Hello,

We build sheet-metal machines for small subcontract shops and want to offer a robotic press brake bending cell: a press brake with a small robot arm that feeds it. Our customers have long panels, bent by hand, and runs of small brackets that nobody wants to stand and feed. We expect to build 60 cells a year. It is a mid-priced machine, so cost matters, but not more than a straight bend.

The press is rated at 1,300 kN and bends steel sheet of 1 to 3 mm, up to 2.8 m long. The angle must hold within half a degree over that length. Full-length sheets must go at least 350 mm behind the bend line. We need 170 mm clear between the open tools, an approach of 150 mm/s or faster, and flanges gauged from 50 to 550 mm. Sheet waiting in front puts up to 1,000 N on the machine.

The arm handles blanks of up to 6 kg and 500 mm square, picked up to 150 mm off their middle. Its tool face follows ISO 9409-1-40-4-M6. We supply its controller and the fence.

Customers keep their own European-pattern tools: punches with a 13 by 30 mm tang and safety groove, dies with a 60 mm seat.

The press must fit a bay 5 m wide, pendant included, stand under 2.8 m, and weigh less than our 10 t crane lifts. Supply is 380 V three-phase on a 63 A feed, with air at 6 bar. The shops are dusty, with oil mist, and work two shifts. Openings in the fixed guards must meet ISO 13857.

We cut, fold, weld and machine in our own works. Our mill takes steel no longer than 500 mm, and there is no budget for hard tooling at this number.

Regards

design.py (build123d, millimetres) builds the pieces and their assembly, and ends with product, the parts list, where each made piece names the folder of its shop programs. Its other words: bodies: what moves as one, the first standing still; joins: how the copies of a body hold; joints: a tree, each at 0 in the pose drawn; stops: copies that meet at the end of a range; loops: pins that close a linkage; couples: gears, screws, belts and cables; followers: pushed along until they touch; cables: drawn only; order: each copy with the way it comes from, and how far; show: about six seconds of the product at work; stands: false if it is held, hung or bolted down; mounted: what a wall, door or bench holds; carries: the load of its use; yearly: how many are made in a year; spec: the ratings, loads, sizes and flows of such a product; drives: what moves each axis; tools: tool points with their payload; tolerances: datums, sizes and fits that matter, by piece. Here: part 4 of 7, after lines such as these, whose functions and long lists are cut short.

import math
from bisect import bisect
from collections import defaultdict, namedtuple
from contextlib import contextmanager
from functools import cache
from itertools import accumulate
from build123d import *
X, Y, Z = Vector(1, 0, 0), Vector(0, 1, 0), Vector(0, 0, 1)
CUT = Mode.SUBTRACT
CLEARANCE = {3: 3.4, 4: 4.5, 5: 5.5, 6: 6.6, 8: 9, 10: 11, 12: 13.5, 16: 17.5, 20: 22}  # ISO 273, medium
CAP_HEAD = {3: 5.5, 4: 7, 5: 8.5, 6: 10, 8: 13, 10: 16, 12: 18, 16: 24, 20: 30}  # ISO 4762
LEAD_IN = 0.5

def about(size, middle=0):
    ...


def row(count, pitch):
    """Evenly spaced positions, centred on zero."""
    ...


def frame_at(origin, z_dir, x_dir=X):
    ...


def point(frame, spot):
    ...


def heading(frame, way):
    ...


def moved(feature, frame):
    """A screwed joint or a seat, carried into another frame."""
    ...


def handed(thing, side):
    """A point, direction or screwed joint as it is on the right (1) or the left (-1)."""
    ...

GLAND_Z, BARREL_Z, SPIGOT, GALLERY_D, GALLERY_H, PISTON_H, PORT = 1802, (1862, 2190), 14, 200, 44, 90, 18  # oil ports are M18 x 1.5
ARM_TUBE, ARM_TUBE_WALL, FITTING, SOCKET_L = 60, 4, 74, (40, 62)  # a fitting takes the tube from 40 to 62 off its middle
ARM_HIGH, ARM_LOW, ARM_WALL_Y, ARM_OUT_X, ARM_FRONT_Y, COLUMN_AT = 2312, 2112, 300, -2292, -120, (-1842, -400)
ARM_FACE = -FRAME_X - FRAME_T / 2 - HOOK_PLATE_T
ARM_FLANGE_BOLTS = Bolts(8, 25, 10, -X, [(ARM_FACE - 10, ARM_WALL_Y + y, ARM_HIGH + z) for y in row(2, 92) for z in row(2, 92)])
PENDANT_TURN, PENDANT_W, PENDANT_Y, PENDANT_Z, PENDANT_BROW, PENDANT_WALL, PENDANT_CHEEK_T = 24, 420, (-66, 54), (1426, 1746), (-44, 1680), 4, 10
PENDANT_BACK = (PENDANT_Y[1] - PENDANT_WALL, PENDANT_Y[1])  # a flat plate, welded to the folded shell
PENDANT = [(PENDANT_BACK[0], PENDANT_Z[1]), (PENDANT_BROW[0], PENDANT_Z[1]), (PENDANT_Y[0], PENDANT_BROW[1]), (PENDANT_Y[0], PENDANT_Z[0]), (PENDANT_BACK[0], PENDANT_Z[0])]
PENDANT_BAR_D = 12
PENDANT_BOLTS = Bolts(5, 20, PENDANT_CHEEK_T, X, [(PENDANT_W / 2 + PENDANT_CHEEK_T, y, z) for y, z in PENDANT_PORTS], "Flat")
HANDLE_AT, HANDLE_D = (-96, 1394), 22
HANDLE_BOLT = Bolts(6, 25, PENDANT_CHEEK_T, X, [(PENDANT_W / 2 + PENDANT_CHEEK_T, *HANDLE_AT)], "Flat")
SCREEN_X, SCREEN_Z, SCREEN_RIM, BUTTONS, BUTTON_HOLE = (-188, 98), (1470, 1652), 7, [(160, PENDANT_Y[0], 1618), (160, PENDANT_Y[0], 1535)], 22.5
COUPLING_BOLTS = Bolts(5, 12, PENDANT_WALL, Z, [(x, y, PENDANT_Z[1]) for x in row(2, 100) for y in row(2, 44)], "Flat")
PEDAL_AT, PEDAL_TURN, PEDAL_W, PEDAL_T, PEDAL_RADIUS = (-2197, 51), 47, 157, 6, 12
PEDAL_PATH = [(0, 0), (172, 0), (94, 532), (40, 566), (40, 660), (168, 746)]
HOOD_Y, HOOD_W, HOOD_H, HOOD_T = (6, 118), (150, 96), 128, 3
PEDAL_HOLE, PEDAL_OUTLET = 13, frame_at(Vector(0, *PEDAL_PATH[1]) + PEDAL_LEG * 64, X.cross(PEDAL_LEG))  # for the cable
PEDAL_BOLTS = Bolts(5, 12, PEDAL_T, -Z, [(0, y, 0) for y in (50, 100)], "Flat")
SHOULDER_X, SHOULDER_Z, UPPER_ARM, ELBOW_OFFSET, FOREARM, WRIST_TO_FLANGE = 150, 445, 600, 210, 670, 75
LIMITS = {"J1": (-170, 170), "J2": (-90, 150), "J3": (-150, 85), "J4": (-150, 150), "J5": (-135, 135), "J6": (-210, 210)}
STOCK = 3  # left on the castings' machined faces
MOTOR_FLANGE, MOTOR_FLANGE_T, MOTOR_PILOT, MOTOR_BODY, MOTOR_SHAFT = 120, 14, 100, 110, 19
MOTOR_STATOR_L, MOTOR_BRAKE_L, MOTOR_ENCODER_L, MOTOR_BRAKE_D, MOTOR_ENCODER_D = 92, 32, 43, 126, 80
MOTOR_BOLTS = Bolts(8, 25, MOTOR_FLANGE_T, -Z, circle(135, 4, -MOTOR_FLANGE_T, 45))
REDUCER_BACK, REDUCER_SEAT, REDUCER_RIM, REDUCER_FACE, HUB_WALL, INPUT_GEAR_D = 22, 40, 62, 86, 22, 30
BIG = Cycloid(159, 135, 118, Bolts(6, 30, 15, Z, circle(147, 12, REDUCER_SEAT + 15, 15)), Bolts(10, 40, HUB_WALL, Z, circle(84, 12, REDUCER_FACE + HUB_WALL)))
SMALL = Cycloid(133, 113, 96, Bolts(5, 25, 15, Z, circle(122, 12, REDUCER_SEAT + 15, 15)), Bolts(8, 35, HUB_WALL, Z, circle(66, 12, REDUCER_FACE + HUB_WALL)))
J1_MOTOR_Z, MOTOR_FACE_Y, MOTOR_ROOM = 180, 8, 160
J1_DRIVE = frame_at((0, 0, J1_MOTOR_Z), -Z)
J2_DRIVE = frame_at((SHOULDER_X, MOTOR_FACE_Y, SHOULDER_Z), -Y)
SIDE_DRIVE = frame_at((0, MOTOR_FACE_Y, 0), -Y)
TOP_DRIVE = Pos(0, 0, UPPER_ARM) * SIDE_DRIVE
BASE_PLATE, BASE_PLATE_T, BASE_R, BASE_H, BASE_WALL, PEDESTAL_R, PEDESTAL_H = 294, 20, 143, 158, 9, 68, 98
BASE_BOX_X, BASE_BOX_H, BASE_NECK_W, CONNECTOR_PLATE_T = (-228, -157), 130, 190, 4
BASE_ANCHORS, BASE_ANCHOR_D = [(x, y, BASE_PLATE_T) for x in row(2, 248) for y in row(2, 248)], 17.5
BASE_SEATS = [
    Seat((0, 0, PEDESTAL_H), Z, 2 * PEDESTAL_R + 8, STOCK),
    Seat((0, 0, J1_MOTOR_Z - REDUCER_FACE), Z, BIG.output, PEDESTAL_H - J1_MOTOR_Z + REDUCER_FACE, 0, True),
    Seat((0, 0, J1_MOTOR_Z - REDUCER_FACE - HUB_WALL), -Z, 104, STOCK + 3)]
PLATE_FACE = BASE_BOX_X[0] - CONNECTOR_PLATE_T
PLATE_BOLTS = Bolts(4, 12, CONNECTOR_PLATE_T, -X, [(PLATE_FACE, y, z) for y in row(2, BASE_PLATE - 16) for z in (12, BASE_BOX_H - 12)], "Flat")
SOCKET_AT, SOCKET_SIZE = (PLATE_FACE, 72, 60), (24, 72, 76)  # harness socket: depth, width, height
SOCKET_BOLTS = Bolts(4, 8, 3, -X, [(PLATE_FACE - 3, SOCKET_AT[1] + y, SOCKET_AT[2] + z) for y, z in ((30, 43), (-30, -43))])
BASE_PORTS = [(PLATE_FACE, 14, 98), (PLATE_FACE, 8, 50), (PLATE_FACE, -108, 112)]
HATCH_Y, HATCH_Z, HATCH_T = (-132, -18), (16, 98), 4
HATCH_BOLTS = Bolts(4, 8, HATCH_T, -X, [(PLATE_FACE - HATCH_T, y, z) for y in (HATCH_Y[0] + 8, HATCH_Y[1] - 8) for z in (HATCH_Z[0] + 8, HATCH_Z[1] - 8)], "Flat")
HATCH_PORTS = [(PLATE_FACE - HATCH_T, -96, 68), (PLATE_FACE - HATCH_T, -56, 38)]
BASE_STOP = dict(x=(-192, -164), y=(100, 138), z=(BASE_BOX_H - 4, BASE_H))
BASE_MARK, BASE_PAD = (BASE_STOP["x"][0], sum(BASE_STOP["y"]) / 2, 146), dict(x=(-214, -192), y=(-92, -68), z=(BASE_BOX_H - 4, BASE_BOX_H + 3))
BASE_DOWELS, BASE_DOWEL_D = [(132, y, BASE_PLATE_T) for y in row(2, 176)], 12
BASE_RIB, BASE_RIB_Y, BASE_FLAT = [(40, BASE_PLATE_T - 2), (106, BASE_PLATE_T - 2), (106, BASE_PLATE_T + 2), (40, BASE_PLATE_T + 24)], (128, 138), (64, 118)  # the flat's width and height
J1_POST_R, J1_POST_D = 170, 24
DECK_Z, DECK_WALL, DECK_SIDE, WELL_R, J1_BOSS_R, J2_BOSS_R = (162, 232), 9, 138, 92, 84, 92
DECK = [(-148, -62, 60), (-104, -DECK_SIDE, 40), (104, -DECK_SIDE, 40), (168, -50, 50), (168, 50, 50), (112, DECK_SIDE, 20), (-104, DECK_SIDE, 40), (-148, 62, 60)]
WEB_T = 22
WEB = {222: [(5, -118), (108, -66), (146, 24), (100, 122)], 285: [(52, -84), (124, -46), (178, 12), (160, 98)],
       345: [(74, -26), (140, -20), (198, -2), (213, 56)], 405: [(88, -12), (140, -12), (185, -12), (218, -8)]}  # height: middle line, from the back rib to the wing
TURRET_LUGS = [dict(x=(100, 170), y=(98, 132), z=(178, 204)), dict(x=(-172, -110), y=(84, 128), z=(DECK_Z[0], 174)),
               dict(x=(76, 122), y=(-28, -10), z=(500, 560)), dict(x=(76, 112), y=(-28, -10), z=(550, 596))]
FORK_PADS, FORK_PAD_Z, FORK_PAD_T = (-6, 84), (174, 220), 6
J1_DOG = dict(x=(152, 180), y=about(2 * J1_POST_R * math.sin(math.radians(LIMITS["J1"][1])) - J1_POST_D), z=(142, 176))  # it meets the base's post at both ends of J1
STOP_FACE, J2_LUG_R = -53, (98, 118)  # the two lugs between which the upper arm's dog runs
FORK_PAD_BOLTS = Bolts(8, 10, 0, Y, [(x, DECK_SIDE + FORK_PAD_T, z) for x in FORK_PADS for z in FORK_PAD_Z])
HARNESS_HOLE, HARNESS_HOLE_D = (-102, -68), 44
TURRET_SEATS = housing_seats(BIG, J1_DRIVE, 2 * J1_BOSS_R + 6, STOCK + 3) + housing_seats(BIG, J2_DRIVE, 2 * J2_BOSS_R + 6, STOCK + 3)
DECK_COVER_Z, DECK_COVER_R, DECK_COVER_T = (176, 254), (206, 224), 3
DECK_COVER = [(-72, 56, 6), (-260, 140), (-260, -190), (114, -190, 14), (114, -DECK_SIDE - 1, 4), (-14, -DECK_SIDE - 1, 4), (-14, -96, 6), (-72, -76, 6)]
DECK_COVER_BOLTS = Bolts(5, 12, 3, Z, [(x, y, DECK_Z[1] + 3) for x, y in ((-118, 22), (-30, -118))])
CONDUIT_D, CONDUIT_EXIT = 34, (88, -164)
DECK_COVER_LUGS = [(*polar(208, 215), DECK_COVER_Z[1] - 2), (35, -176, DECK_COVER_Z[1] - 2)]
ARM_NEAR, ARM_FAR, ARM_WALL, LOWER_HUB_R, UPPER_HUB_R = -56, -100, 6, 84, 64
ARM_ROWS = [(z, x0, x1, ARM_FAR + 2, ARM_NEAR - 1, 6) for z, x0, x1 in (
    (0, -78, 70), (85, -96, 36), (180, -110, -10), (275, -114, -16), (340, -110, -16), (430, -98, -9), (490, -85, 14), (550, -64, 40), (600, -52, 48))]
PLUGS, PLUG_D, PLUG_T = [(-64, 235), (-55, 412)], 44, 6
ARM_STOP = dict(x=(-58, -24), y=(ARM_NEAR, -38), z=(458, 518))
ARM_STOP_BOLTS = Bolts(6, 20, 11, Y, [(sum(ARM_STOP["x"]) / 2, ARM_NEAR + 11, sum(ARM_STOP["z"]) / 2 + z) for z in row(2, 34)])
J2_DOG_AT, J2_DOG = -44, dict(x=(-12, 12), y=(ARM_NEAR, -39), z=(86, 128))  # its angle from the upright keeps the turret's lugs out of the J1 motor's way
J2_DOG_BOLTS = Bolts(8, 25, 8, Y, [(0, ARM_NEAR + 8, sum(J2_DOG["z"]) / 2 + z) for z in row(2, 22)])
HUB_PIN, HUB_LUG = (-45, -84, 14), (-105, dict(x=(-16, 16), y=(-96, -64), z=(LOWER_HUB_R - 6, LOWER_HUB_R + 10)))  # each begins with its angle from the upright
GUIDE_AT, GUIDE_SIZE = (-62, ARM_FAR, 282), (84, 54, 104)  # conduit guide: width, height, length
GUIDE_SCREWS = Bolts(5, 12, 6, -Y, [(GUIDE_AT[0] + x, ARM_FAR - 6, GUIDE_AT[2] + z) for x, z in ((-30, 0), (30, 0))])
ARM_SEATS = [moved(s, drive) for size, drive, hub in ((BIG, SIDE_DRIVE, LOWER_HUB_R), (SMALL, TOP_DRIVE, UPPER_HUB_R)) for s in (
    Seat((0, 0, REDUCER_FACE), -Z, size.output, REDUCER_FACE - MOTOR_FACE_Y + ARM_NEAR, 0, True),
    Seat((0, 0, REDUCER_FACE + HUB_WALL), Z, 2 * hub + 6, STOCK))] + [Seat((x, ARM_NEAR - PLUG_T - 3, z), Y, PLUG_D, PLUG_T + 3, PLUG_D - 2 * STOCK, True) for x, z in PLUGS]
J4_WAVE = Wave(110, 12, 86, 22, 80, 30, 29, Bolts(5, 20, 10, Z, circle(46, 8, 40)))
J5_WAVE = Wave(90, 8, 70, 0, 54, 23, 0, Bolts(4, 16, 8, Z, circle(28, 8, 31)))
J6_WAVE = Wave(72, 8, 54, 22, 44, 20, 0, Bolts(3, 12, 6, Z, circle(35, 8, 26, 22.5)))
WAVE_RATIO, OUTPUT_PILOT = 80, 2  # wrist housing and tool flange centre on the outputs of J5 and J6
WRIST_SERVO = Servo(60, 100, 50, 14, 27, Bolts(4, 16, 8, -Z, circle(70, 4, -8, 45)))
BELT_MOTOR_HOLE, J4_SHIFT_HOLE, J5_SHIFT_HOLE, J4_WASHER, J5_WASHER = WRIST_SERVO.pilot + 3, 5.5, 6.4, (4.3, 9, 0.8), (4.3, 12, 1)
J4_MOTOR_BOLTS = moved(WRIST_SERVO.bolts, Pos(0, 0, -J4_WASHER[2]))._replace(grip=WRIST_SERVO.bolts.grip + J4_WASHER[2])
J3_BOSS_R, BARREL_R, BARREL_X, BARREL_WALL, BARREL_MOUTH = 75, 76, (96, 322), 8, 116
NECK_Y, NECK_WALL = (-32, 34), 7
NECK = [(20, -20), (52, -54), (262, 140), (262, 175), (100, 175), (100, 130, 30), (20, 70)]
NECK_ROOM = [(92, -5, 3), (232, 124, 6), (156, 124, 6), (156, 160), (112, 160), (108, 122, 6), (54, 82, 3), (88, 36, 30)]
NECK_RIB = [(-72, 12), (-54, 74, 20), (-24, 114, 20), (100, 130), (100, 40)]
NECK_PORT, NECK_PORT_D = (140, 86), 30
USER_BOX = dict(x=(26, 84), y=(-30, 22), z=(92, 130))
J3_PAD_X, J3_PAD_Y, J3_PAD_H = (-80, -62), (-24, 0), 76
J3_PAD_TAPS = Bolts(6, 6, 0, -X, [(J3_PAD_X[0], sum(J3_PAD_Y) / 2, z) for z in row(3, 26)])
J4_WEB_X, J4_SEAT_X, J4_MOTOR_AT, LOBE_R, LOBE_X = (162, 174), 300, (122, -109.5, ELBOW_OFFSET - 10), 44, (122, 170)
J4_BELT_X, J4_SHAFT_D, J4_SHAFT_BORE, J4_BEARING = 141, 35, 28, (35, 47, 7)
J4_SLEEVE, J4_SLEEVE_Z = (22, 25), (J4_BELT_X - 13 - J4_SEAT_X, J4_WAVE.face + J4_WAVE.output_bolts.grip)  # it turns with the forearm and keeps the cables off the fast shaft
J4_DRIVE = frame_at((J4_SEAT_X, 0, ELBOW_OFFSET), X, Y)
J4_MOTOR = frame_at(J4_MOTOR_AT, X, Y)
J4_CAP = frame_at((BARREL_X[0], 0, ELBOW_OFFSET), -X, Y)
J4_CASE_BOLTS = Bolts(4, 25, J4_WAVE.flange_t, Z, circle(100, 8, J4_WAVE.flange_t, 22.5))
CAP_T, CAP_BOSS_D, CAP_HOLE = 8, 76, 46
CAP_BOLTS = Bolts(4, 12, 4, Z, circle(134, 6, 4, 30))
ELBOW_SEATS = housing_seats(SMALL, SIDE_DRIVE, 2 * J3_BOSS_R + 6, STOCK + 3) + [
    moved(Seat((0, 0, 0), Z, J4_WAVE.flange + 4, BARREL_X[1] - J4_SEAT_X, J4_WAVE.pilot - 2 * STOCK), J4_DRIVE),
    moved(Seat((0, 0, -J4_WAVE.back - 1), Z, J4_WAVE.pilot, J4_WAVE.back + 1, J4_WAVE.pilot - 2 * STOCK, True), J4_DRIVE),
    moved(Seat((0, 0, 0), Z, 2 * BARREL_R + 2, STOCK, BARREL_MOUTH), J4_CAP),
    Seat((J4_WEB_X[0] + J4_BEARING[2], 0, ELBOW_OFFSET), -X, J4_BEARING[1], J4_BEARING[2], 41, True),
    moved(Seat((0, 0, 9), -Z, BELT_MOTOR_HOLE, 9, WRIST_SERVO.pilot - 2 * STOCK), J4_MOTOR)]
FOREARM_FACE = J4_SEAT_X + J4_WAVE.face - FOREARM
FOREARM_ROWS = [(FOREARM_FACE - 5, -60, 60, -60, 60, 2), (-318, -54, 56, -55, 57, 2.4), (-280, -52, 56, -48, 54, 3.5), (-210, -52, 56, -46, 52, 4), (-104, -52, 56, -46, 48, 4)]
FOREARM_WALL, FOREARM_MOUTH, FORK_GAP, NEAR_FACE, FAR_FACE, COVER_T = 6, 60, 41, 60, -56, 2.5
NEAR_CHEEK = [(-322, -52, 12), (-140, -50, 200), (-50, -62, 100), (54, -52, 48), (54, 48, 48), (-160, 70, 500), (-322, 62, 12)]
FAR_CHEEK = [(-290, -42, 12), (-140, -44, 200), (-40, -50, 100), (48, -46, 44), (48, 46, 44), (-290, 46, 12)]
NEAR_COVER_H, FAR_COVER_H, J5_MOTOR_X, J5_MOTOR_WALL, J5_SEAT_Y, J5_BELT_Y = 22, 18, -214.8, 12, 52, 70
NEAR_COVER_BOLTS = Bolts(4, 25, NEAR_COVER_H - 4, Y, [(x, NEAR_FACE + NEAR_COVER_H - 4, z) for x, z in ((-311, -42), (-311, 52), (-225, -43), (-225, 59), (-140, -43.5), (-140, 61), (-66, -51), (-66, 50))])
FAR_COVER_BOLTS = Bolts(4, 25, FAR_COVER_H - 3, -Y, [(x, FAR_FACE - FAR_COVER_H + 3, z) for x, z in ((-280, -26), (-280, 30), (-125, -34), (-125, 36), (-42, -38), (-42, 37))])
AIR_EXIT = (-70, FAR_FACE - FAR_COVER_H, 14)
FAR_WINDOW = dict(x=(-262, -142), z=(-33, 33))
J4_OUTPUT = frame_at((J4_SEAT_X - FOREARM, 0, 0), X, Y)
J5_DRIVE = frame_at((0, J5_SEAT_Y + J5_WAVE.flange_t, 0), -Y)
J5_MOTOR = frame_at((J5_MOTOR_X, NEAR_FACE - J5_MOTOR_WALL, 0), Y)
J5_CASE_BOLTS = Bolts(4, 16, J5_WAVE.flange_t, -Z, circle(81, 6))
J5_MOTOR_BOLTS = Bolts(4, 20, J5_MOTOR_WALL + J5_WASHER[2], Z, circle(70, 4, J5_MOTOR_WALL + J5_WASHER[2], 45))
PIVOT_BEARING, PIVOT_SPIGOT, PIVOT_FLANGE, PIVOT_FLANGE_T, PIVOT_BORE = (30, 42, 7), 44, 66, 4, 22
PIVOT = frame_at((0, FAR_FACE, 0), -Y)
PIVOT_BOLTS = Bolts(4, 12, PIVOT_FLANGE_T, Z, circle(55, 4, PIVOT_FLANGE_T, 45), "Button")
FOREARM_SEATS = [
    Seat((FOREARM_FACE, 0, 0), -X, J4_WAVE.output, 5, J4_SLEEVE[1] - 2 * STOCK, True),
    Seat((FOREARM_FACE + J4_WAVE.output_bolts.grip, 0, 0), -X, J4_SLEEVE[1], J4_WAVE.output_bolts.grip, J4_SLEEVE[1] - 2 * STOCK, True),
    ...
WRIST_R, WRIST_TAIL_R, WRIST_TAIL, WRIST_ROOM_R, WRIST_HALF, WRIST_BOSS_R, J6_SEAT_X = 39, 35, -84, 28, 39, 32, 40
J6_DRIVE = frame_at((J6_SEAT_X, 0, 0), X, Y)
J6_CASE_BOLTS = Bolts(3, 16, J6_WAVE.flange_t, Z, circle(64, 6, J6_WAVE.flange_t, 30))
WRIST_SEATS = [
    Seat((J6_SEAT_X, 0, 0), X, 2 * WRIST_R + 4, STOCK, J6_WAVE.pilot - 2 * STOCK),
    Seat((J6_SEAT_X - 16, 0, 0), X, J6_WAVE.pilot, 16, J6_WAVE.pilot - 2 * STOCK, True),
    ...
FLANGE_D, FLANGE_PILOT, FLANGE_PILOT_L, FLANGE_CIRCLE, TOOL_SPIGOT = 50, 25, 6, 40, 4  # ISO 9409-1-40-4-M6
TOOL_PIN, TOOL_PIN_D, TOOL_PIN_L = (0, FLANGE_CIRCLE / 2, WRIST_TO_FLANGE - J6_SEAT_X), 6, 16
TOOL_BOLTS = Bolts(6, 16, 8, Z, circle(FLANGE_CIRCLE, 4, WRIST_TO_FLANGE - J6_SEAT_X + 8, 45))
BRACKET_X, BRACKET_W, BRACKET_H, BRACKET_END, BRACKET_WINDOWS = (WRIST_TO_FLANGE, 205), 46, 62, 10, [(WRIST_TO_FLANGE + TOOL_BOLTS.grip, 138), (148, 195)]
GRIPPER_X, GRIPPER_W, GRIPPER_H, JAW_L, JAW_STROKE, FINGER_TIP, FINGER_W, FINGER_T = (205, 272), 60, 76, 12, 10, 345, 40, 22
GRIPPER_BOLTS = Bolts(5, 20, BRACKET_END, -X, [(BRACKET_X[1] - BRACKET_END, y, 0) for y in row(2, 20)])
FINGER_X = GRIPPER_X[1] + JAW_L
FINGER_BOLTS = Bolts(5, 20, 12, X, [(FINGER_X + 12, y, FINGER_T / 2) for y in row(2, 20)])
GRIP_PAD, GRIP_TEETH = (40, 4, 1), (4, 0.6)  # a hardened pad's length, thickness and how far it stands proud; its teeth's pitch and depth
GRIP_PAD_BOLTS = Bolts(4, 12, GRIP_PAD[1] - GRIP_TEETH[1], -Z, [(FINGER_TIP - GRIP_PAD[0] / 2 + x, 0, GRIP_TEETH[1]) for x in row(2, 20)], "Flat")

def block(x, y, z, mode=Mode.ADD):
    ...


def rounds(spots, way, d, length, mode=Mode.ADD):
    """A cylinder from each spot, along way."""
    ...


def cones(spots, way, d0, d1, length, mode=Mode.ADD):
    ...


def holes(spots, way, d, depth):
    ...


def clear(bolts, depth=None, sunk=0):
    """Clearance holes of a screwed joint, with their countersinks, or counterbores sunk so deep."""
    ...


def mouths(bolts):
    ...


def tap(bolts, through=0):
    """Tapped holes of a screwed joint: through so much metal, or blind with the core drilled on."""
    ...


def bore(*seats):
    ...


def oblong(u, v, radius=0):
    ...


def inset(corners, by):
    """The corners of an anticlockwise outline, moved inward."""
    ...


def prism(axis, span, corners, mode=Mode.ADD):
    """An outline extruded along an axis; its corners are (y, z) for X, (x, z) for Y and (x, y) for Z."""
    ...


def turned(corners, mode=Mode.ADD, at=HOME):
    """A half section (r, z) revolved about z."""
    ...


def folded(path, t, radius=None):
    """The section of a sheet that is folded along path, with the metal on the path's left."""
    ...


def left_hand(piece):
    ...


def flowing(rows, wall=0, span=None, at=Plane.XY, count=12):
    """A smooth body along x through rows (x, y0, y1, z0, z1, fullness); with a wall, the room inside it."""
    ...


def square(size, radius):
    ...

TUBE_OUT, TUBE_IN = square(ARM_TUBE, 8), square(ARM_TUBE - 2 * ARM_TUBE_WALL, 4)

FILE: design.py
def make_knuckle(moving):
    """Half of the arm's joint, its socket along +x."""
    half = FITTING / 2
    with BuildPart() as knuckle:
        prism("X", (SOCKET_L[0] + 4, SOCKET_L[1] + 20), square(FITTING, 8))
        if moving:
            rounds([(0, 0, -half + 10.1)], Z, 84, FITTING - 20.2)
            block((0, SOCKET_L[0] + 4), about(50), about(FITTING - 20.2))
            holes([(0, 0, -half)], Z, 20.1, FITTING)
        else:
            for z in (-half, half - 10):
                rounds([(0, 0, z)], Z, 84, 10)
                block((0, SOCKET_L[0] + 4), about(50), (z, z + 10))
            rounds([(0, 0, -half)], Z, 20, FITTING)
        prism("X", (SOCKET_L[1] - 2, SOCKET_L[1] + 20), TUBE_OUT, CUT)
        prism("X", (SOCKET_L[0] + 4 if not moving else 14, SOCKET_L[1]), square(40, 4), CUT)
        if moving:
            turned(oblong((14, 43), about(30)), CUT)  # the cable passes round the pin
    return knuckle.part


def make_arm_flange():
    face, z = ARM_FACE, ARM_HIGH
    with BuildPart() as flange:
        prism("X", (face - 10, face), oblong(about(114, ARM_WALL_Y), about(114, z), 10))
        prism("X", (face - 100, face - 10), oblong(about(FITTING, ARM_WALL_Y), about(FITTING, z), 8))
        prism("X", (face - 100, face - 50), oblong(about(ARM_TUBE, ARM_WALL_Y), about(ARM_TUBE, z), 8), CUT)
        prism("X", (face - 50, face - 10), oblong((ARM_WALL_Y - 24, ARM_WALL_Y + FITTING), about(36, z), 4), CUT)
        clear(ARM_FLANGE_BOLTS)
    return flange.part


def make_pendant_coupling():
    top = PENDANT_Z[1] - PENDANT_WALL
    with BuildPart() as coupling:
        prism("Z", (top - 12, top), oblong(about(120), about(68), 6))
        prism("Z", (top - 44, top - 12), square(68, 8))
        prism("Z", (top - 40, top), TUBE_OUT, CUT)
        prism("Z", (top - 44, top), square(44, 4), CUT)
        tap(COUPLING_BOLTS, through=12)
    return coupling.part


def make_pendant_back():
    with BuildPart() as back:
        block(about(PENDANT_W), PENDANT_BACK, PENDANT_Z)
    return back.part


def make_pendant_bar():
    """It takes a screw of each cheek."""
    end = PENDANT_BOLTS._replace(spots=[(PENDANT_W / 2 + PENDANT_CHEEK_T, 0, 0)])
    with BuildPart() as bar:
        rounds([(-PENDANT_W / 2, 0, 0)], X, PENDANT_BAR_D, PENDANT_W)
        for side in (1, -1):
            tap(handed(end, side))
    return bar.part


SCREEN_WINDOW = oblong((SCREEN_X[0] + SCREEN_RIM, SCREEN_X[1] - SCREEN_RIM), (SCREEN_Z[0] + SCREEN_RIM, SCREEN_Z[1] - SCREEN_RIM), 6)
COLUMN_WINDOW = square(ARM_TUBE + 1, 8)


def make_pendant_housing():
    with BuildPart() as housing:
        prism("X", about(PENDANT_W), folded(PENDANT, PENDANT_WALL))
        prism("Y", (PENDANT_Y[0], PENDANT_Y[0] + PENDANT_WALL), SCREEN_WINDOW, CUT)
        prism("Z", (PENDANT_Z[1] - PENDANT_WALL, PENDANT_Z[1]), COLUMN_WINDOW, CUT)
        holes(BUTTONS, Y, BUTTON_HOLE, PENDANT_WALL)
        clear(COUPLING_BOLTS)
    return housing.part


def make_right_pendant_cheek():
    (front, back), (low, high), (y, z) = PENDANT_Y, PENDANT_Z, HANDLE_AT
    with BuildPart() as cheek:
        prism("X", (PENDANT_W / 2, PENDANT_W / 2 + PENDANT_CHEEK_T), [(y - 22, z - 6, 13), (y + 4, z - 22, 13), (front + 16, low - 4, 10), (back + 4, low - 4, 8), (back + 4, high + 4, 8),
                                                                      (PENDANT_BROW[0] - 4, high + 4, 8), (front - 5, PENDANT_BROW[1], 10), (front - 5, low + 10, 20)])
        clear(PENDANT_BOLTS)
        clear(HANDLE_BOLT)
    return cheek.part


def make_left_pendant_cheek():
    return left_hand(make_right_pendant_cheek())


def make_pendant_handle():
    with BuildPart() as handle:
        rounds([(-PENDANT_W / 2, *HANDLE_AT)], X, HANDLE_D, PENDANT_W)
        for side in (1, -1):
            tap(handed(HANDLE_BOLT, side))
    return handle.part


def make_touch_panel():
    with BuildPart() as panel:
        prism("Y", (PENDANT_Y[0] - 3, PENDANT_Y[0]), oblong(SCREEN_X, SCREEN_Z, 6))
        prism("Y", (PENDANT_Y[0], PENDANT_Y[0] + 50), SCREEN_WINDOW)
    return panel.part


def make_pedal_stand():
    with BuildPart() as stand:
        prism("X", about(PEDAL_W), folded(PEDAL_PATH, PEDAL_T, PEDAL_RADIUS))
        clear(PEDAL_BOLTS)
        holes([PEDAL_OUTLET.position], heading(PEDAL_OUTLET, Z), PEDAL_HOLE, PEDAL_T)
    return stand.part


def make_pedal_hood():
    (foot, top) = HOOD_W
    with BuildPart() as piece:
        lean = HOOD_T * (foot - top) / 2 / math.hypot(HOOD_H, (foot - top) / 2)
        prism("Y", HOOD_Y, folded([(foot / 2, PEDAL_T + lean), (top / 2, HOOD_H), (-top / 2, HOOD_H), (-foot / 2, PEDAL_T + lean)], HOOD_T, 6))
    return piece.part


def make_foot_switch():
    with BuildPart() as switch:
        prism("Y", (HOOD_Y[0] + 4, HOOD_Y[1] + 14), [(-58, PEDAL_T), (58, PEDAL_T), (38, 102, 10), (-38, 102, 10)])
        prism("Y", (HOOD_Y[0], HOOD_Y[1]), [(-53, PEDAL_T + 3), (53, PEDAL_T + 3), (35, 98, 7), (-35, 98, 7)], CUT)
        prism("X", about(70), [(HOOD_Y[0] + 24, PEDAL_T), (HOOD_Y[1], PEDAL_T), (HOOD_Y[1], 52), (HOOD_Y[0] + 24, 30, 6)])  # the treadle
        tap(PEDAL_BOLTS)
    return switch.part


# ======== The arm: castings


def housing_core(size):
    """Half section of the cored opening in a main joint's housing."""
    near, far = MOTOR_PILOT / 2 - STOCK, size.pilot / 2 - STOCK
    return [(0, -STOCK), (near, -STOCK), (near, REDUCER_BACK + 1), (far, REDUCER_BACK + 1), (far, REDUCER_SEAT + STOCK), (0, REDUCER_SEAT + STOCK)]


def housing_holes(size, drive):
    tap(moved(MOTOR_BOLTS, drive))
    tap(moved(size.case_bolts, drive))


@cache
def base_casting():
    back, front = BASE_BOX_X[0] - STOCK, BASE_BOX_X[1]
    roof = J1_MOTOR_Z - REDUCER_FACE - HUB_WALL - STOCK
    with BuildPart() as casting:
        prism("Z", (-STOCK, BASE_PLATE_T), oblong(about(BASE_PLATE), about(BASE_PLATE), 12))
        turned([(0, 0), (BASE_R + 2, 0), (BASE_R - 1, BASE_H - 16), (BASE_R - 3, BASE_H - 14), (BASE_R - 3, BASE_H), (0, BASE_H)])
        prism("Z", (-STOCK, BASE_BOX_H - 6), oblong((front - 10, -60), about(BASE_NECK_W)))
        prism("Z", (-STOCK, BASE_BOX_H), [(back, -BASE_PLATE / 2), (front, -BASE_PLATE / 2, 4), (front, BASE_PLATE / 2, 4), (back, BASE_PLATE / 2)])
        for lug in (BASE_STOP, BASE_PAD):
            prism("Z", lug["z"], oblong(lug["x"], lug["y"], 4))
        rounds([(-J1_POST_R, 0, BASE_H)], -Z, J1_POST_D, BASE_H - BASE_BOX_H + 4)
        for side in (1, -1):
            block(about(BASE_FLAT[0]), (side * (BASE_R - 10), side * (BASE_R + 3)), (0, BASE_FLAT[1]))
            for way in (1, -1):
                prism("Y", sorted(side * y for y in BASE_RIB_Y), [(way * x, z) for x, z in BASE_RIB])
        turned([(0, BASE_H), (0, PEDESTAL_H + STOCK), (PEDESTAL_R, PEDESTAL_H + STOCK), (PEDESTAL_R + 2, BASE_WALL, 5),
                (BASE_R - BASE_WALL - 1, BASE_WALL, 5), (BASE_R - BASE_WALL - 2, BASE_H)], CUT)  # the harness loops in here
        turned([(0, -STOCK), (PEDESTAL_R - 10, -STOCK), (PEDESTAL_R - 13, roof, 3), (0, roof)], CUT)
        prism("X", (front - 20, -100), oblong(about(BASE_NECK_W - 2 * BASE_WALL - 16), (BASE_WALL + 6, BASE_BOX_H - 8 - BASE_WALL), 8), CUT)
        prism("X", (back, front - BASE_WALL), oblong(about(BASE_PLATE - 32), (BASE_WALL, BASE_BOX_H - BASE_WALL), 12), CUT)
    return casting.part


def make_arm_base():
    with BuildPart() as base:
        add(base_casting())
        block((-300, 300), (-300, 300), (-STOCK, 0), CUT)
        block((-300, BASE_BOX_X[0]), (-300, 300), (0, BASE_H), CUT)
        bore(*BASE_SEATS)
        clear(moved(BIG.output_bolts, J1_DRIVE))
        holes(BASE_ANCHORS, -Z, BASE_ANCHOR_D, BASE_PLATE_T)
        holes(BASE_DOWELS, -Z, BASE_DOWEL_D, BASE_PLATE_T)
        holes([BASE_MARK], X, 9, BASE_STOP["x"][1] - BASE_STOP["x"][0])
        tap(PLATE_BOLTS)
    return base.part


def web_section(z, line):
    """A level section of the turret's web: its middle line, thickened, with round ends."""
    middle = Edge.make_spline([Vector(x, y, z) for x, y in line])
    marks = [(middle.position_at(k / 8), middle.tangent_at(k / 8)) for k in range(9)]
    flanks = [[p + Z.cross(t) * (side * WEB_T / 2) for p, t in marks] for side in (1, -1)]
    tips = [marks[k][0] + marks[k][1] * (way * WEB_T / 2) for k, way in ((-1, 1), (0, -1))]
    return Wire([Edge.make_spline(flanks[0], parameters=list(range(9))), Edge.make_three_point_arc(flanks[0][-1], tips[0], flanks[1][-1]),
                 Edge.make_spline(flanks[1][::-1], parameters=list(range(9))), Edge.make_three_point_arc(flanks[1][0], tips[1], flanks[0][0])])


@cache
def turret_casting():
    low, high = DECK_Z
    foot, floor = J1_MOTOR_Z - REDUCER_SEAT - STOCK, J1_MOTOR_Z + STOCK
    with BuildPart() as casting:
        prism("Z", DECK_Z, DECK)
        fillet(casting.edges().group_by(Axis.Z)[-1], 5)
        add(Solid.make_loft([web_section(z, line) for z, line in WEB.items()]))
        turned([(0, -STOCK), (J2_BOSS_R, -STOCK, 4), (J2_BOSS_R, REDUCER_SEAT + STOCK), (0, REDUCER_SEAT + STOCK)], at=J2_DRIVE)
        for lug in TURRET_LUGS:
            prism("Z", lug["z"], oblong(lug["x"], lug["y"], 5))
        for limit, face, way in zip(LIMITS["J2"], J2_DOG["x"], (-1, 1)):
            with Locations(Pos(SHOULDER_X, 0, SHOULDER_Z) * Rot(0, J2_DOG_AT + limit, 0)):
                block((face, face + way * 24), (STOP_FACE, -5), J2_LUG_R)
                block((face, face + way * 24), (-29, -5), (J2_BOSS_R - 12, J2_LUG_R[1]))
        for x in FORK_PADS:
            prism("Y", (DECK_SIDE - 8, DECK_SIDE + FORK_PAD_T), oblong(about(22, x), (FORK_PAD_Z[0] - 11, FORK_PAD_Z[1] + 9), 10))
        prism("Z", (low, high - DECK_WALL - 3), inset(DECK, DECK_WALL + 3), CUT)  # hollow underneath
        block(**J1_DOG)
        turned([(0, foot), (J1_BOSS_R, foot), (J1_BOSS_R + 1, low + 4, 4), (WELL_R + DECK_WALL - 1, floor - 8, 6), (WELL_R + DECK_WALL + 1, high - 6), (0, high - 6)])
        turned([(0, floor), (WELL_R - 2, floor, 3), (WELL_R, high + 20), (0, high + 20)], CUT)
        for drive in (J1_DRIVE, J2_DRIVE):
            turned(housing_core(BIG), CUT, drive)
        holes([(*HARNESS_HOLE, high)], -Z, HARNESS_HOLE_D, DECK_WALL + 4)
    return casting.part


def make_turret():
    with BuildPart() as turret:
        add(turret_casting())
        bore(*TURRET_SEATS)
        housing_holes(BIG, J1_DRIVE)
        housing_holes(BIG, J2_DRIVE)
        tap(FORK_PAD_BOLTS)
        tap(DECK_COVER_BOLTS, through=DECK_WALL + 3)
    return turret.part


@cache
def upper_arm_casting():
    upright = Plane((0, 0, 0), x_dir=Z, z_dir=Y)
    with BuildPart() as casting:
        add(flowing(ARM_ROWS, at=upright, count=16))
        for drive, radius, size in ((SIDE_DRIVE, LOWER_HUB_R, BIG), (TOP_DRIVE, UPPER_HUB_R, SMALL)):
            near, far = MOTOR_FACE_Y - ARM_NEAR, MOTOR_FACE_Y - ARM_FAR + STOCK
            turned([(0, near), (radius - 1, near, 3), (radius, (near + far) / 2), (radius - 1, far, 7), (0, far)], at=drive)
            turned([(0, near), (size.output / 2 - STOCK, near), (size.output / 2 - STOCK - 1, REDUCER_FACE - STOCK, 3), (0, REDUCER_FACE - STOCK)], CUT, drive)
        for x, z in PLUGS:
            cones([(x, ARM_NEAR - 12, z)], Y, PLUG_D + 14, PLUG_D + 12, 12)
        prism("Y", (ARM_NEAR - 6, ARM_NEAR), oblong(ARM_STOP["x"], ARM_STOP["z"], 6))
        with Locations(Rot(0, J2_DOG_AT, 0)):
            block(J2_DOG["x"], (ARM_NEAR - 22, ARM_NEAR), (LOWER_HUB_R - 6, J2_DOG["z"][1]))
        with Locations(Rot(0, HUB_LUG[0], 0)):
            block(**HUB_LUG[1])
        with Locations(Pos(0, 0, UPPER_ARM) * Rot(0, HUB_PIN[0], 0)):
            rounds([(0, HUB_PIN[1], UPPER_HUB_R - 6)], Z, HUB_PIN[2], 20)
        prism("Y", (ARM_FAR, ARM_FAR + 9), oblong(about(GUIDE_SIZE[0] - 8, GUIDE_AT[0]), about(30, GUIDE_AT[2]), 8))
        add(flowing(ARM_ROWS, ARM_WALL + 1, (LOWER_HUB_R + 6, UPPER_ARM - UPPER_HUB_R - 6), upright), mode=CUT)
        holes([(x, ARM_NEAR, z) for x, z in PLUGS], -Y, PLUG_D - 2 * STOCK, 16)
    return casting.part


def make_upper_arm():
    with BuildPart() as arm:
        add(upper_arm_casting())
        bore(*ARM_SEATS)
        clear(moved(BIG.output_bolts, SIDE_DRIVE))
        clear(moved(SMALL.output_bolts, TOP_DRIVE))
        tap(GUIDE_SCREWS, through=16)
        tap(ARM_STOP_BOLTS, through=16)
        tap(moved(J2_DOG_BOLTS, Rot(0, J2_DOG_AT, 0)))
    return arm.part

def make_arm_stop():
    with BuildPart() as stop:
        prism("Y", ARM_STOP["y"], oblong(ARM_STOP["x"], ARM_STOP["z"], 6))
        clear(ARM_STOP_BOLTS, sunk=7)
    return stop.part


def make_shoulder_dog():
    with BuildPart() as dog:
        block(**J2_DOG)
        clear(J2_DOG_BOLTS, sunk=9)
    return dog.part


def lobe(radius):
    """The outline (y, z) of the belt case beside the J4 barrel."""
    return oblong((J4_MOTOR_AT[1] - radius, -20), about(2 * radius, J4_MOTOR_AT[2]), radius / 2)


@cache
def elbow_casting():
    axis = frame_at((0, 0, ELBOW_OFFSET), X, Y)
    back, front, inner = BARREL_X[0] - STOCK, BARREL_X[1] + STOCK, BARREL_R - BARREL_WALL
    wall = J4_SEAT_X - J4_WAVE.back
    with BuildPart() as casting:
        turned([(0, back), (BARREL_R, back), (BARREL_R, front - 40, 80), (BARREL_R - 6, front), (0, front)], at=axis)
        prism("Y", NECK_Y, NECK)
        prism("Y", (NECK_Y[0], NECK_Y[0] + 18), NECK_RIB)
        prism("X", USER_BOX["x"], oblong(USER_BOX["y"], USER_BOX["z"], 6))
        rounds([(USER_BOX["x"][0], sum(USER_BOX["y"]) / 2, sum(USER_BOX["z"]) / 2)], -X, 30, 10)
        prism("X", LOBE_X, lobe(LOBE_R))
        prism("X", J3_PAD_X, oblong(J3_PAD_Y, about(J3_PAD_H), 4))
        for limit, face, way, root, z in zip(LIMITS["J3"], ARM_STOP["x"], (-1, 1), (NECK_Y[0] + 18, NECK_Y[0] + NECK_WALL), ((-104, -78), (-112, -82))):  # the lugs that meet the upper arm's stop
            with Locations(Rot(0, -limit, 0)):
                block((face, face + way * 22), (STOP_FACE, root), z)
        prism("Z", (ELBOW_OFFSET + BARREL_R - 14, ELBOW_OFFSET + BARREL_R + 8), oblong((150, 200), (-8, 26), 6))
        turned([(0, -STOCK), (J3_BOSS_R, -STOCK), (J3_BOSS_R, REDUCER_SEAT + STOCK), (0, REDUCER_SEAT + STOCK)], at=SIDE_DRIVE)
        prism("Y", (MOTOR_FACE_Y - 18, MOTOR_FACE_Y + STOCK), oblong(about(MOTOR_FLANGE + 4), about(MOTOR_FLANGE + 4), 22))
        holes([(0, MOTOR_FACE_Y + STOCK, 0)], Y, MOTOR_ROOM + 6, NECK_Y[1])
        prism("Y", (MOTOR_FACE_Y + STOCK, NECK_Y[1]), [(70, -42), (89, -26), (79, -15), (70, -20)], CUT)  # no feather edge
        turned(housing_core(SMALL), CUT, SIDE_DRIVE)
        turned([(0, back), (BARREL_MOUTH / 2, back), (BARREL_MOUTH / 2, back + 18), (inner, back + 22), (inner, J4_WEB_X[0], 4), (20.5, J4_WEB_X[0]), (20.5, J4_WEB_X[1]),
                (inner, J4_WEB_X[1], 4), (inner, wall, 4), (J4_WAVE.pilot / 2 - STOCK, wall), (J4_WAVE.pilot / 2 - STOCK, J4_SEAT_X + STOCK),
                (J4_WAVE.flange / 2 - 1, J4_SEAT_X + STOCK), (J4_WAVE.flange / 2 - 1, front), (0, front)], CUT, axis)
        prism("X", (LOBE_X[0] + 8, LOBE_X[1] - 10), lobe(LOBE_R - 8), CUT)
        holes([J4_MOTOR_AT], X, WRIST_SERVO.pilot - 2 * STOCK, 9)
        prism("Y", (NECK_Y[0] + NECK_WALL, NECK_Y[1] - NECK_WALL), NECK_ROOM, CUT)
        holes([(NECK_PORT[0], NECK_Y[0], NECK_PORT[1])], Y, NECK_PORT_D, NECK_WALL + 1)
    return casting.part


def make_elbow_housing():
    with BuildPart() as elbow:
        add(elbow_casting())
        block((BARREL_X[1], BARREL_X[1] + STOCK), about(2 * BARREL_R), about(2 * BARREL_R, ELBOW_OFFSET), CUT)
        bore(*ELBOW_SEATS)
        housing_holes(SMALL, SIDE_DRIVE)
        tap(moved(J4_CASE_BOLTS, J4_DRIVE))
        tap(moved(CAP_BOLTS, J4_CAP))
        tap(J3_PAD_TAPS)
        tap(moved(J4_MOTOR_BOLTS, J4_MOTOR), through=12)
    return elbow.part


@cache
def forearm_casting():
    inner = (FOREARM_FACE + J4_WAVE.output_bolts.grip, FOREARM_ROWS[-1][0] - FOREARM_WALL)
    near, far = NEAR_FACE + STOCK, FAR_FACE - STOCK
    with BuildPart() as casting:
        add(flowing(FOREARM_ROWS, count=10))
        prism("Y", (FORK_GAP, near), NEAR_CHEEK)
        prism("Y", (far, -FORK_GAP), FAR_CHEEK)
        add(flowing(FOREARM_ROWS, FOREARM_WALL + 2, inner, count=10), mode=CUT)
        prism("Y", (far, NEAR_FACE - J5_MOTOR_WALL), oblong(FAR_WINDOW["x"], FAR_WINDOW["z"], 6), CUT)
        holes([(inner[1] - 1, 0, 0)], X, FOREARM_MOUTH, FOREARM_WALL + 2)
        holes([(FOREARM_FACE - 6, 0, 0)], X, J4_SLEEVE[1] - 2 * STOCK, 18)
        holes([(0, near, 0)], -Y, J5_WAVE.pilot - 2 * STOCK, near - FORK_GAP)
        holes([(J5_MOTOR_X, near, 0)], -Y, WRIST_SERVO.pilot - 2 * STOCK, J5_MOTOR_WALL + STOCK)
        holes([(0, far, 0)], Y, PIVOT_SPIGOT - 2 * STOCK, -far - FORK_GAP)
    return casting.part


def make_forearm():
    with BuildPart() as forearm:
        add(forearm_casting())
        block((-FOREARM, 100), (NEAR_FACE, NEAR_FACE + STOCK), (-100, 100), CUT)
        block((-FOREARM, 100), (FAR_FACE - 2 * STOCK, FAR_FACE), (-100, 100), CUT)
        bore(*FOREARM_SEATS)
        clear(moved(J4_WAVE.output_bolts, J4_OUTPUT))
        tap(moved(J5_CASE_BOLTS, J5_DRIVE), through=J5_SEAT_Y - FORK_GAP)
        holes(mouths(moved(J5_MOTOR_BOLTS, J5_MOTOR)), Y, J5_SHIFT_HOLE, J5_MOTOR_WALL)
        tap(moved(PIVOT_BOLTS, PIVOT), through=-FAR_FACE - FORK_GAP)
        tap(NEAR_COVER_BOLTS)
        tap(FAR_COVER_BOLTS)
    return forearm.part


@cache
def wrist_casting():
    axis, front = frame_at((0, 0, 0), X, Y), J6_SEAT_X + STOCK
    with BuildPart() as casting:
        turned([(0, WRIST_TAIL), (WRIST_TAIL_R, WRIST_TAIL, 10), (WRIST_TAIL_R, -46, 20), (WRIST_R - 1, -34, 20), (WRIST_R - 1, 20), (WRIST_R, front), (0, front)], at=axis)
        rounds([(0, -WRIST_HALF - STOCK, 0)], Y, 2 * WRIST_BOSS_R, 2 * (WRIST_HALF + STOCK))
        turned([(0, WRIST_TAIL + 6), (WRIST_ROOM_R, WRIST_TAIL + 6, 5), (WRIST_ROOM_R, J6_SEAT_X - 15), (J6_WAVE.pilot / 2 - STOCK, J6_SEAT_X - 15), (J6_WAVE.pilot / 2 - STOCK, front), (0, front)], CUT, axis)
        holes([(0, 0, 0)], -Y, 32, WRIST_HALF + STOCK)
    return casting.part


def make_wrist_housing():
    with BuildPart() as wrist:
        add(wrist_casting())
        bore(*WRIST_SEATS)
        clear(moved(J5_WAVE.output_bolts, J5_DRIVE))
        tap(moved(J6_CASE_BOLTS, J6_DRIVE))
    return wrist.part


# ======== The arm: covers and small parts


def deck_cover_body(wall):
    """The cover's outside, or the room within a wall of it."""
    (low, high), (under, rim) = DECK_COVER_Z, DECK_COVER_R
    with BuildPart() as body:
        turned([(0, low + wall), (under - wall, low + wall), (rim - wall, high - 32, 20), (rim - wall - 2, high - wall, 5 - wall), (0, high - wall)])
        prism("Z", DECK_COVER_Z, inset(DECK_COVER, wall), Mode.INTERSECT)
    return body.part


def make_deck_cover():
    low, high = DECK_COVER_Z
    with BuildPart() as cover:
        add(deck_cover_body(0))
        add(deck_cover_body(DECK_COVER_T), mode=CUT)
        cones(DECK_COVER_LUGS, Z, 22, 18, 9)
        rounds(mouths(DECK_COVER_BOLTS), Z, 16, high - DECK_Z[1] - 1)
        prism("Z", (low - 1, DECK_Z[1]), inset(DECK, -1), CUT)
        clear(DECK_COVER_BOLTS, sunk=high - DECK_Z[1])
        holes([(*CONDUIT_EXIT, high)], -Z, CONDUIT_D + 2, DECK_COVER_T)
        holes([(-72, -20, DECK_Z[1] + 8)], -X, 15, DECK_COVER_T)
    return cover.part


def side_cover(cheek, face, height, bolts, *exits):
    way = math.copysign(1, face)
    with BuildPart() as cover:
        prism("Y", (face, face + way * height), cheek)
        fillet(cover.edges().group_by(Axis.Y)[-1 if way > 0 else 0], 3)
        prism("Y", (face, face + way * (height - COVER_T)), inset(cheek, COVER_T), CUT)
        rounds(mouths(bolts), bolts.out, 12, height - 1)
        clear(bolts, sunk=height - bolts.grip)
        for spot in exits:
            holes([spot], -bolts.out, 15, COVER_T)
    return cover.part


def make_belt_cover():
    return side_cover(NEAR_CHEEK, NEAR_FACE, NEAR_COVER_H, NEAR_COVER_BOLTS)


def make_cable_cover():
    return side_cover(FAR_CHEEK, FAR_FACE, FAR_COVER_H, FAR_COVER_BOLTS, AIR_EXIT)


def make_conduit_guide():
    (x, y, z), (width, height, length) = GUIDE_AT, GUIDE_SIZE
    with BuildPart() as guide:
        prism("X", about(width, x), [(y, z - length / 2), (y, z + length / 2), (y - height, z + length / 2 - 8, 42), (y - height, z - length / 2 + 8, 42)])
        holes([(x, y - CONDUIT_D / 2 - 4, z - length / 2)], Z, CONDUIT_D + 2, length)
        clear(GUIDE_SCREWS, sunk=height)
    return guide.part


def make_connector_plate():
    with BuildPart() as plate:
        block((PLATE_FACE, BASE_BOX_X[0]), about(BASE_PLATE), (0, BASE_BOX_H))
        prism("X", (PLATE_FACE, BASE_BOX_X[0]), oblong(about(SOCKET_SIZE[1] - 16, SOCKET_AT[1]), about(SOCKET_SIZE[2] - 16, SOCKET_AT[2]), 4), CUT)
        prism("X", (PLATE_FACE, BASE_BOX_X[0]), oblong((HATCH_Y[0] + 16, HATCH_Y[1] - 16), (HATCH_Z[0] + 6, HATCH_Z[1] - 6), 4), CUT)
        holes(BASE_PORTS, X, PORT, CONNECTOR_PLATE_T)
        clear(PLATE_BOLTS)
        tap(SOCKET_BOLTS, through=CONNECTOR_PLATE_T)
        tap(HATCH_BOLTS, through=CONNECTOR_PLATE_T)
    return plate.part


def make_base_hatch():
    with BuildPart() as hatch:
        prism("X", (PLATE_FACE - HATCH_T, PLATE_FACE), oblong(HATCH_Y, HATCH_Z, 3))
        holes(HATCH_PORTS, X, PORT, HATCH_T)
        clear(HATCH_BOLTS)
    return hatch.part


CORE_PLUG = [(0, 0), (PLUG_D / 2 - LEAD_IN, 0), (PLUG_D / 2 + 0.04, LEAD_IN), (PLUG_D / 2 + 0.04, PLUG_T - LEAD_IN), (PLUG_D / 2 - LEAD_IN, PLUG_T), (0, PLUG_T)]
BARREL_CAP = [(CAP_HOLE / 2, 0), (BARREL_R - 2, 0), (BARREL_R - 2, CAP_T - 2), (BARREL_R - 4, CAP_T), (CAP_BOSS_D / 2 + 2, CAP_T), (CAP_BOSS_D / 2, CAP_T + 6), (CAP_HOLE / 2 + 2, CAP_T + 6), (CAP_HOLE / 2, CAP_T + 4)]
J4_SHAFT_Z = (J4_BELT_X - 9 - J4_SEAT_X, J4_WEB_X[0] + J4_BEARING[2] - J4_SEAT_X, -J4_WAVE.back - 14, -J4_WAVE.back - 2)  # end, bearing shoulder, socket floor, mouth
J4_SHAFT = [(J4_SHAFT_BORE / 2, J4_SHAFT_Z[0]), (J4_SHAFT_D / 2 - LEAD_IN, J4_SHAFT_Z[0]), (J4_SHAFT_D / 2, J4_SHAFT_Z[0] + LEAD_IN), (J4_SHAFT_D / 2, J4_SHAFT_Z[1]), (19, J4_SHAFT_Z[1]),
            (19, J4_SHAFT_Z[2] - 8), (23, J4_SHAFT_Z[2] - 4), (23, J4_SHAFT_Z[3]), (19 + LEAD_IN, J4_SHAFT_Z[3]), (19, J4_SHAFT_Z[3] - LEAD_IN), (19, J4_SHAFT_Z[2]), (J4_SHAFT_BORE / 2, J4_SHAFT_Z[2])]
PIVOT_SHOULDER = FAR_FACE + WRIST_HALF
PIVOT_L = PIVOT_FLANGE_T - PIVOT_SHOULDER + PIVOT_BEARING[2]
WRIST_PIVOT = [(PIVOT_BORE / 2, PIVOT_SHOULDER - PIVOT_BEARING[2]), (PIVOT_BEARING[0] / 2 - LEAD_IN, PIVOT_SHOULDER - PIVOT_BEARING[2]), (PIVOT_BEARING[0] / 2, PIVOT_SHOULDER - PIVOT_BEARING[2] + LEAD_IN),
               (PIVOT_BEARING[0] / 2, PIVOT_SHOULDER), (17, PIVOT_SHOULDER), (17, PIVOT_SHOULDER + 2), (PIVOT_SPIGOT / 2 - LEAD_IN, PIVOT_SHOULDER + 2), (PIVOT_SPIGOT / 2 - 0.02, PIVOT_SHOULDER + 2 + LEAD_IN), (PIVOT_SPIGOT / 2 - 0.02, 0), (PIVOT_FLANGE / 2, 0), (PIVOT_FLANGE / 2, PIVOT_FLANGE_T),
               (PIVOT_BORE / 2 + 2, PIVOT_FLANGE_T), (PIVOT_BORE / 2, PIVOT_FLANGE_T - 2)]
FLANGE_BACK, FLANGE_FACE = J6_WAVE.face - OUTPUT_PILOT, WRIST_TO_FLANGE - J6_SEAT_X
TOOL_FLANGE = [(0, J6_WAVE.face), (J6_WAVE.output / 2, J6_WAVE.face), (J6_WAVE.output / 2, FLANGE_BACK + LEAD_IN), (J6_WAVE.output / 2 + LEAD_IN, FLANGE_BACK),
               (FLANGE_D / 2 - LEAD_IN, FLANGE_BACK), (FLANGE_D / 2, FLANGE_BACK + LEAD_IN), (FLANGE_D / 2, FLANGE_FACE - LEAD_IN), (FLANGE_D / 2 - LEAD_IN, FLANGE_FACE),
               (FLANGE_PILOT / 2 + LEAD_IN, FLANGE_FACE), (FLANGE_PILOT / 2, FLANGE_FACE - LEAD_IN), (FLANGE_PILOT / 2, FLANGE_FACE - FLANGE_PILOT_L), (0, FLANGE_FACE - FLANGE_PILOT_L)]


def round_piece(half_section):
    with BuildPart() as piece:
        turned(half_section)
    return piece.part


def make_core_plug():
    return round_piece(CORE_PLUG)


def make_barrel_cap():
    with BuildPart() as cap:
        turned(BARREL_CAP)
        clear(CAP_BOLTS, sunk=CAP_T)
    return cap.part


def make_j4_shaft():
    return round_piece(J4_SHAFT)


def make_j4_sleeve():
    return round_piece(oblong([d / 2 for d in J4_SLEEVE], J4_SLEEVE_Z))


def make_wrist_pivot():
    with BuildPart() as pivot:
        turned(WRIST_PIVOT)
        clear(PIVOT_BOLTS)
    return pivot.part


def make_tool_flange():
    with BuildPart() as flange:
        turned(TOOL_FLANGE)
        clear(J6_WAVE.output_bolts, sunk=FLANGE_FACE - J6_WAVE.face)
        tap(TOOL_BOLTS)
        holes([TOOL_PIN], -Z, TOOL_PIN_D, TOOL_PIN_L / 2 + 1)
    return flange.part


def make_tool_pin():
    return round_piece([(0, 0), (TOOL_PIN_D / 2 - LEAD_IN, 0), (TOOL_PIN_D / 2, 1), (TOOL_PIN_D / 2, TOOL_PIN_L - 1), (TOOL_PIN_D / 2 - LEAD_IN, TOOL_PIN_L), (0, TOOL_PIN_L)])


def make_gripper_bracket():
    with BuildPart() as bracket:
        block(BRACKET_X, about(BRACKET_W), about(BRACKET_H))
        for window in BRACKET_WINDOWS:
            prism("Y", about(BRACKET_W), oblong(window, about(BRACKET_H - 14), 4.5), CUT)
        rounds([(BRACKET_X[0], 0, 0)], -X, FLANGE_PILOT - 0.03, TOOL_SPIGOT)
        holes([point(J6_DRIVE, TOOL_PIN)], X, TOOL_PIN_D, TOOL_BOLTS.grip + 2)
        clear(moved(TOOL_BOLTS, J6_DRIVE))
        holes([(BRACKET_WINDOWS[0][1], y, z) for _, y, z in moved(TOOL_BOLTS, J6_DRIVE).spots], X, CLEARANCE[6], BRACKET_X[1] - BRACKET_WINDOWS[0][1])  # for the key
        clear(GRIPPER_BOLTS)
    return bracket.part


def make_gripper_finger():
    length, thick, proud = GRIP_PAD
    with BuildPart() as finger:
        block((FINGER_X, FINGER_TIP), about(FINGER_W), (proud, FINGER_T))
        block((FINGER_TIP - length, FINGER_TIP), about(FINGER_W), (proud, thick), CUT)
        clear(FINGER_BOLTS, sunk=FINGER_TIP - FINGER_X)
        tap(GRIP_PAD_BOLTS)
    return finger.part


def make_grip_pad():
    (length, thick, _), (pitch, depth) = GRIP_PAD, GRIP_TEETH
    with BuildPart() as pad:
        block((FINGER_TIP - length, FINGER_TIP), about(FINGER_W), (0, thick))
        for x in row(length // pitch, pitch):
            middle = FINGER_TIP - length / 2 + x
            prism("Y", about(FINGER_W), [(middle - 1.5, 0), (middle + 1.5, 0), (middle, depth)], CUT)
        holes(GRIP_PAD_BOLTS.spots, -Z, 2.24 * GRIP_PAD_BOLTS.d, depth)
        clear(GRIP_PAD_BOLTS)
    return pad.part


# ======== The arm: bought units


def corner_reliefs(bolts, start, length):
    """Takes a motor's corners away behind its flange, for the screws' heads and the key."""
    size = CAP_HEAD[bolts.d] + 2
    for x, y, _ in bolts.spots:
        inner = (x - math.copysign(size / 2, x), y - math.copysign(size / 2, y))
        block((inner[0], 2 * x), (inner[1], 2 * y), (start - length, start), CUT)


def make_main_stator():
    with BuildPart() as stator:
        prism("Z", (-MOTOR_FLANGE_T, 0), oblong(about(MOTOR_FLANGE), about(MOTOR_FLANGE), 16))
        prism("Z", (-MOTOR_STATOR_L, -MOTOR_FLANGE_T), oblong(about(MOTOR_BODY), about(MOTOR_BODY), 8))
        corner_reliefs(MOTOR_BOLTS, -MOTOR_FLANGE_T, MOTOR_STATOR_L)
        for turn in range(4):
            with Locations(Rot(0, 0, 90 * turn) * Pos(MOTOR_BODY / 2, 0, -MOTOR_STATOR_L / 2 - 4)):
                Box(8, 50, 52)
        block((-MOTOR_BODY / 2 - 12, -MOTOR_BODY / 2), about(30), (10 - MOTOR_STATOR_L, 28 - MOTOR_STATOR_L))  # the power socket
        rounds([(0, 0, 0)], Z, MOTOR_PILOT - 0.04, 4)
        holes([(0, 0, 4)], -Z, MOTOR_SHAFT + 0.1, MOTOR_STATOR_L + 4)
        holes([(0, 0, -MOTOR_FLANGE_T)], -Z, 62, MOTOR_STATOR_L - MOTOR_FLANGE_T - 6)
        clear(MOTOR_BOLTS)
    return stator.part


def make_main_rotor():
    with BuildPart() as rotor:
        rounds([(0, 0, 45)], -Z, MOTOR_SHAFT, 45 + MOTOR_STATOR_L + MOTOR_BRAKE_L)
        rounds([(0, 0, -MOTOR_FLANGE_T - 0.1)], -Z, 60, MOTOR_STATOR_L - MOTOR_FLANGE_T - 6.2)
    return rotor.part


def make_main_brake():
    with BuildPart() as brake:
        rounds([(0, 0, -MOTOR_STATOR_L)], -Z, MOTOR_BRAKE_D, MOTOR_BRAKE_L)
        chamfer(brake.edges().filter_by(GeomType.CIRCLE).sort_by(Axis.Z)[0], 5)
        with Locations((0, 0, -MOTOR_STATOR_L - MOTOR_BRAKE_L / 2 - 3)), PolarLocations(MOTOR_BRAKE_D / 2, 32, 360 / 64):
            Box(8, 5, MOTOR_BRAKE_L - 6, mode=CUT)
        holes([(x, y, -MOTOR_STATOR_L) for x, y, _ in MOTOR_BOLTS.spots], -Z, 18, MOTOR_BRAKE_L)
        holes([(0, 0, -MOTOR_STATOR_L)], -Z, MOTOR_SHAFT + 0.1, MOTOR_BRAKE_L)
    return brake.part


def make_main_encoder():
    start = -MOTOR_STATOR_L - MOTOR_BRAKE_L
    with BuildPart() as encoder:
        rounds([(0, 0, start)], -Z, MOTOR_ENCODER_D + 16, 10)
        with BuildSketch(Plane.XY.offset(start - 10)):
            RegularPolygon(MOTOR_ENCODER_D / 2 + 4, 6)
        extrude(amount=10 - MOTOR_ENCODER_L, taper=6)
        block((-52, -30), about(26), (start - 30, start - 8))  # the socket
        holes([(0, 0, start)], -Z, MOTOR_SHAFT + 2, 4)
    return encoder.part


def make_reducer_case(size):
    with BuildPart() as case:
        turned([(size.output / 2 + 0.05, REDUCER_BACK), (size.pilot / 2 - 0.02, REDUCER_BACK), (size.pilot / 2 - 0.02, REDUCER_SEAT), (size.flange / 2, REDUCER_SEAT), (size.flange / 2, REDUCER_RIM), (size.output / 2 + 0.05, REDUCER_RIM)])
        clear(size.case_bolts, sunk=REDUCER_RIM - REDUCER_SEAT)
    return case.part


def make_reducer_output(size):
    with BuildPart() as output:
        rounds([(0, 0, REDUCER_BACK)], Z, size.output - 0.04, REDUCER_FACE - REDUCER_BACK)
        holes([(0, 0, REDUCER_BACK)], Z, INPUT_GEAR_D + 0.2, 50)
        tap(size.output_bolts)
    return output.part


def make_input_gear():
    with BuildPart() as gear:
        rounds([(0, 0, 14)], Z, INPUT_GEAR_D, 56)
        holes([(0, 0, 14)], Z, MOTOR_SHAFT, 32)
    return gear.part


def make_servo_case(size, hole=0):
    with BuildPart() as case:
        prism("Z", (-size.length, 0), oblong(about(size.frame), about(size.frame), size.frame / 8))
        corner_reliefs(size.bolts, -size.bolts.grip, size.length)
        rounds([(0, 0, 0)], Z, size.pilot - 0.04, 2.5)
        holes([(0, 0, 2.5)], -Z, size.shaft + 0.1, 12)
        holes([(0, 0, -8)], -Z, size.frame / 2 + 1, size.length / 2)
        holes(size.bolts.spots, Z, hole or CLEARANCE[size.bolts.d], size.bolts.grip)
    return case.part


def make_servo_rotor(size):
    with BuildPart() as rotor:
        rounds([(0, 0, -9)], Z, size.shaft, size.shaft_l + 9)
        rounds([(0, 0, -8.1)], -Z, size.frame / 2, size.length / 2 - 0.2)
    return rotor.part


def make_j4_motor():
    with BuildPart() as motor:
        add(make_servo_case(WRIST_SERVO, J4_SHIFT_HOLE))
        for z in (-30, -62):  # power and encoder sockets
            rounds([(0, WRIST_SERVO.frame / 2, z)], Y, 22, 24)
    return motor.part


def make_wave_case(size, bolts, motor=None):
    with BuildPart() as case:
        rounds([(0, 0, 0)], Z, size.flange, size.flange_t)
        if size.back:
            rounds([(0, 0, 0)], -Z, size.pilot - 0.04, size.back)
        else:
            rounds([(0, 0, size.flange_t)], Z, size.pilot - 0.04, 10)
        holes([(0, 0, 2)], Z, size.output + 0.1, size.face)
        holes([(0, 0, -size.back)], Z, wave_input_d(size) + 0.1, size.back + 2)
        clear(bolts)
        if motor:
            holes([(0, 0, -size.back)], Z, motor.pilot, 3)
            tap(moved(motor.bolts, Pos(0, 0, -size.back)))
    return case.part


def wave_input_d(size):
    return size.bore + 9 if size.bore else 14
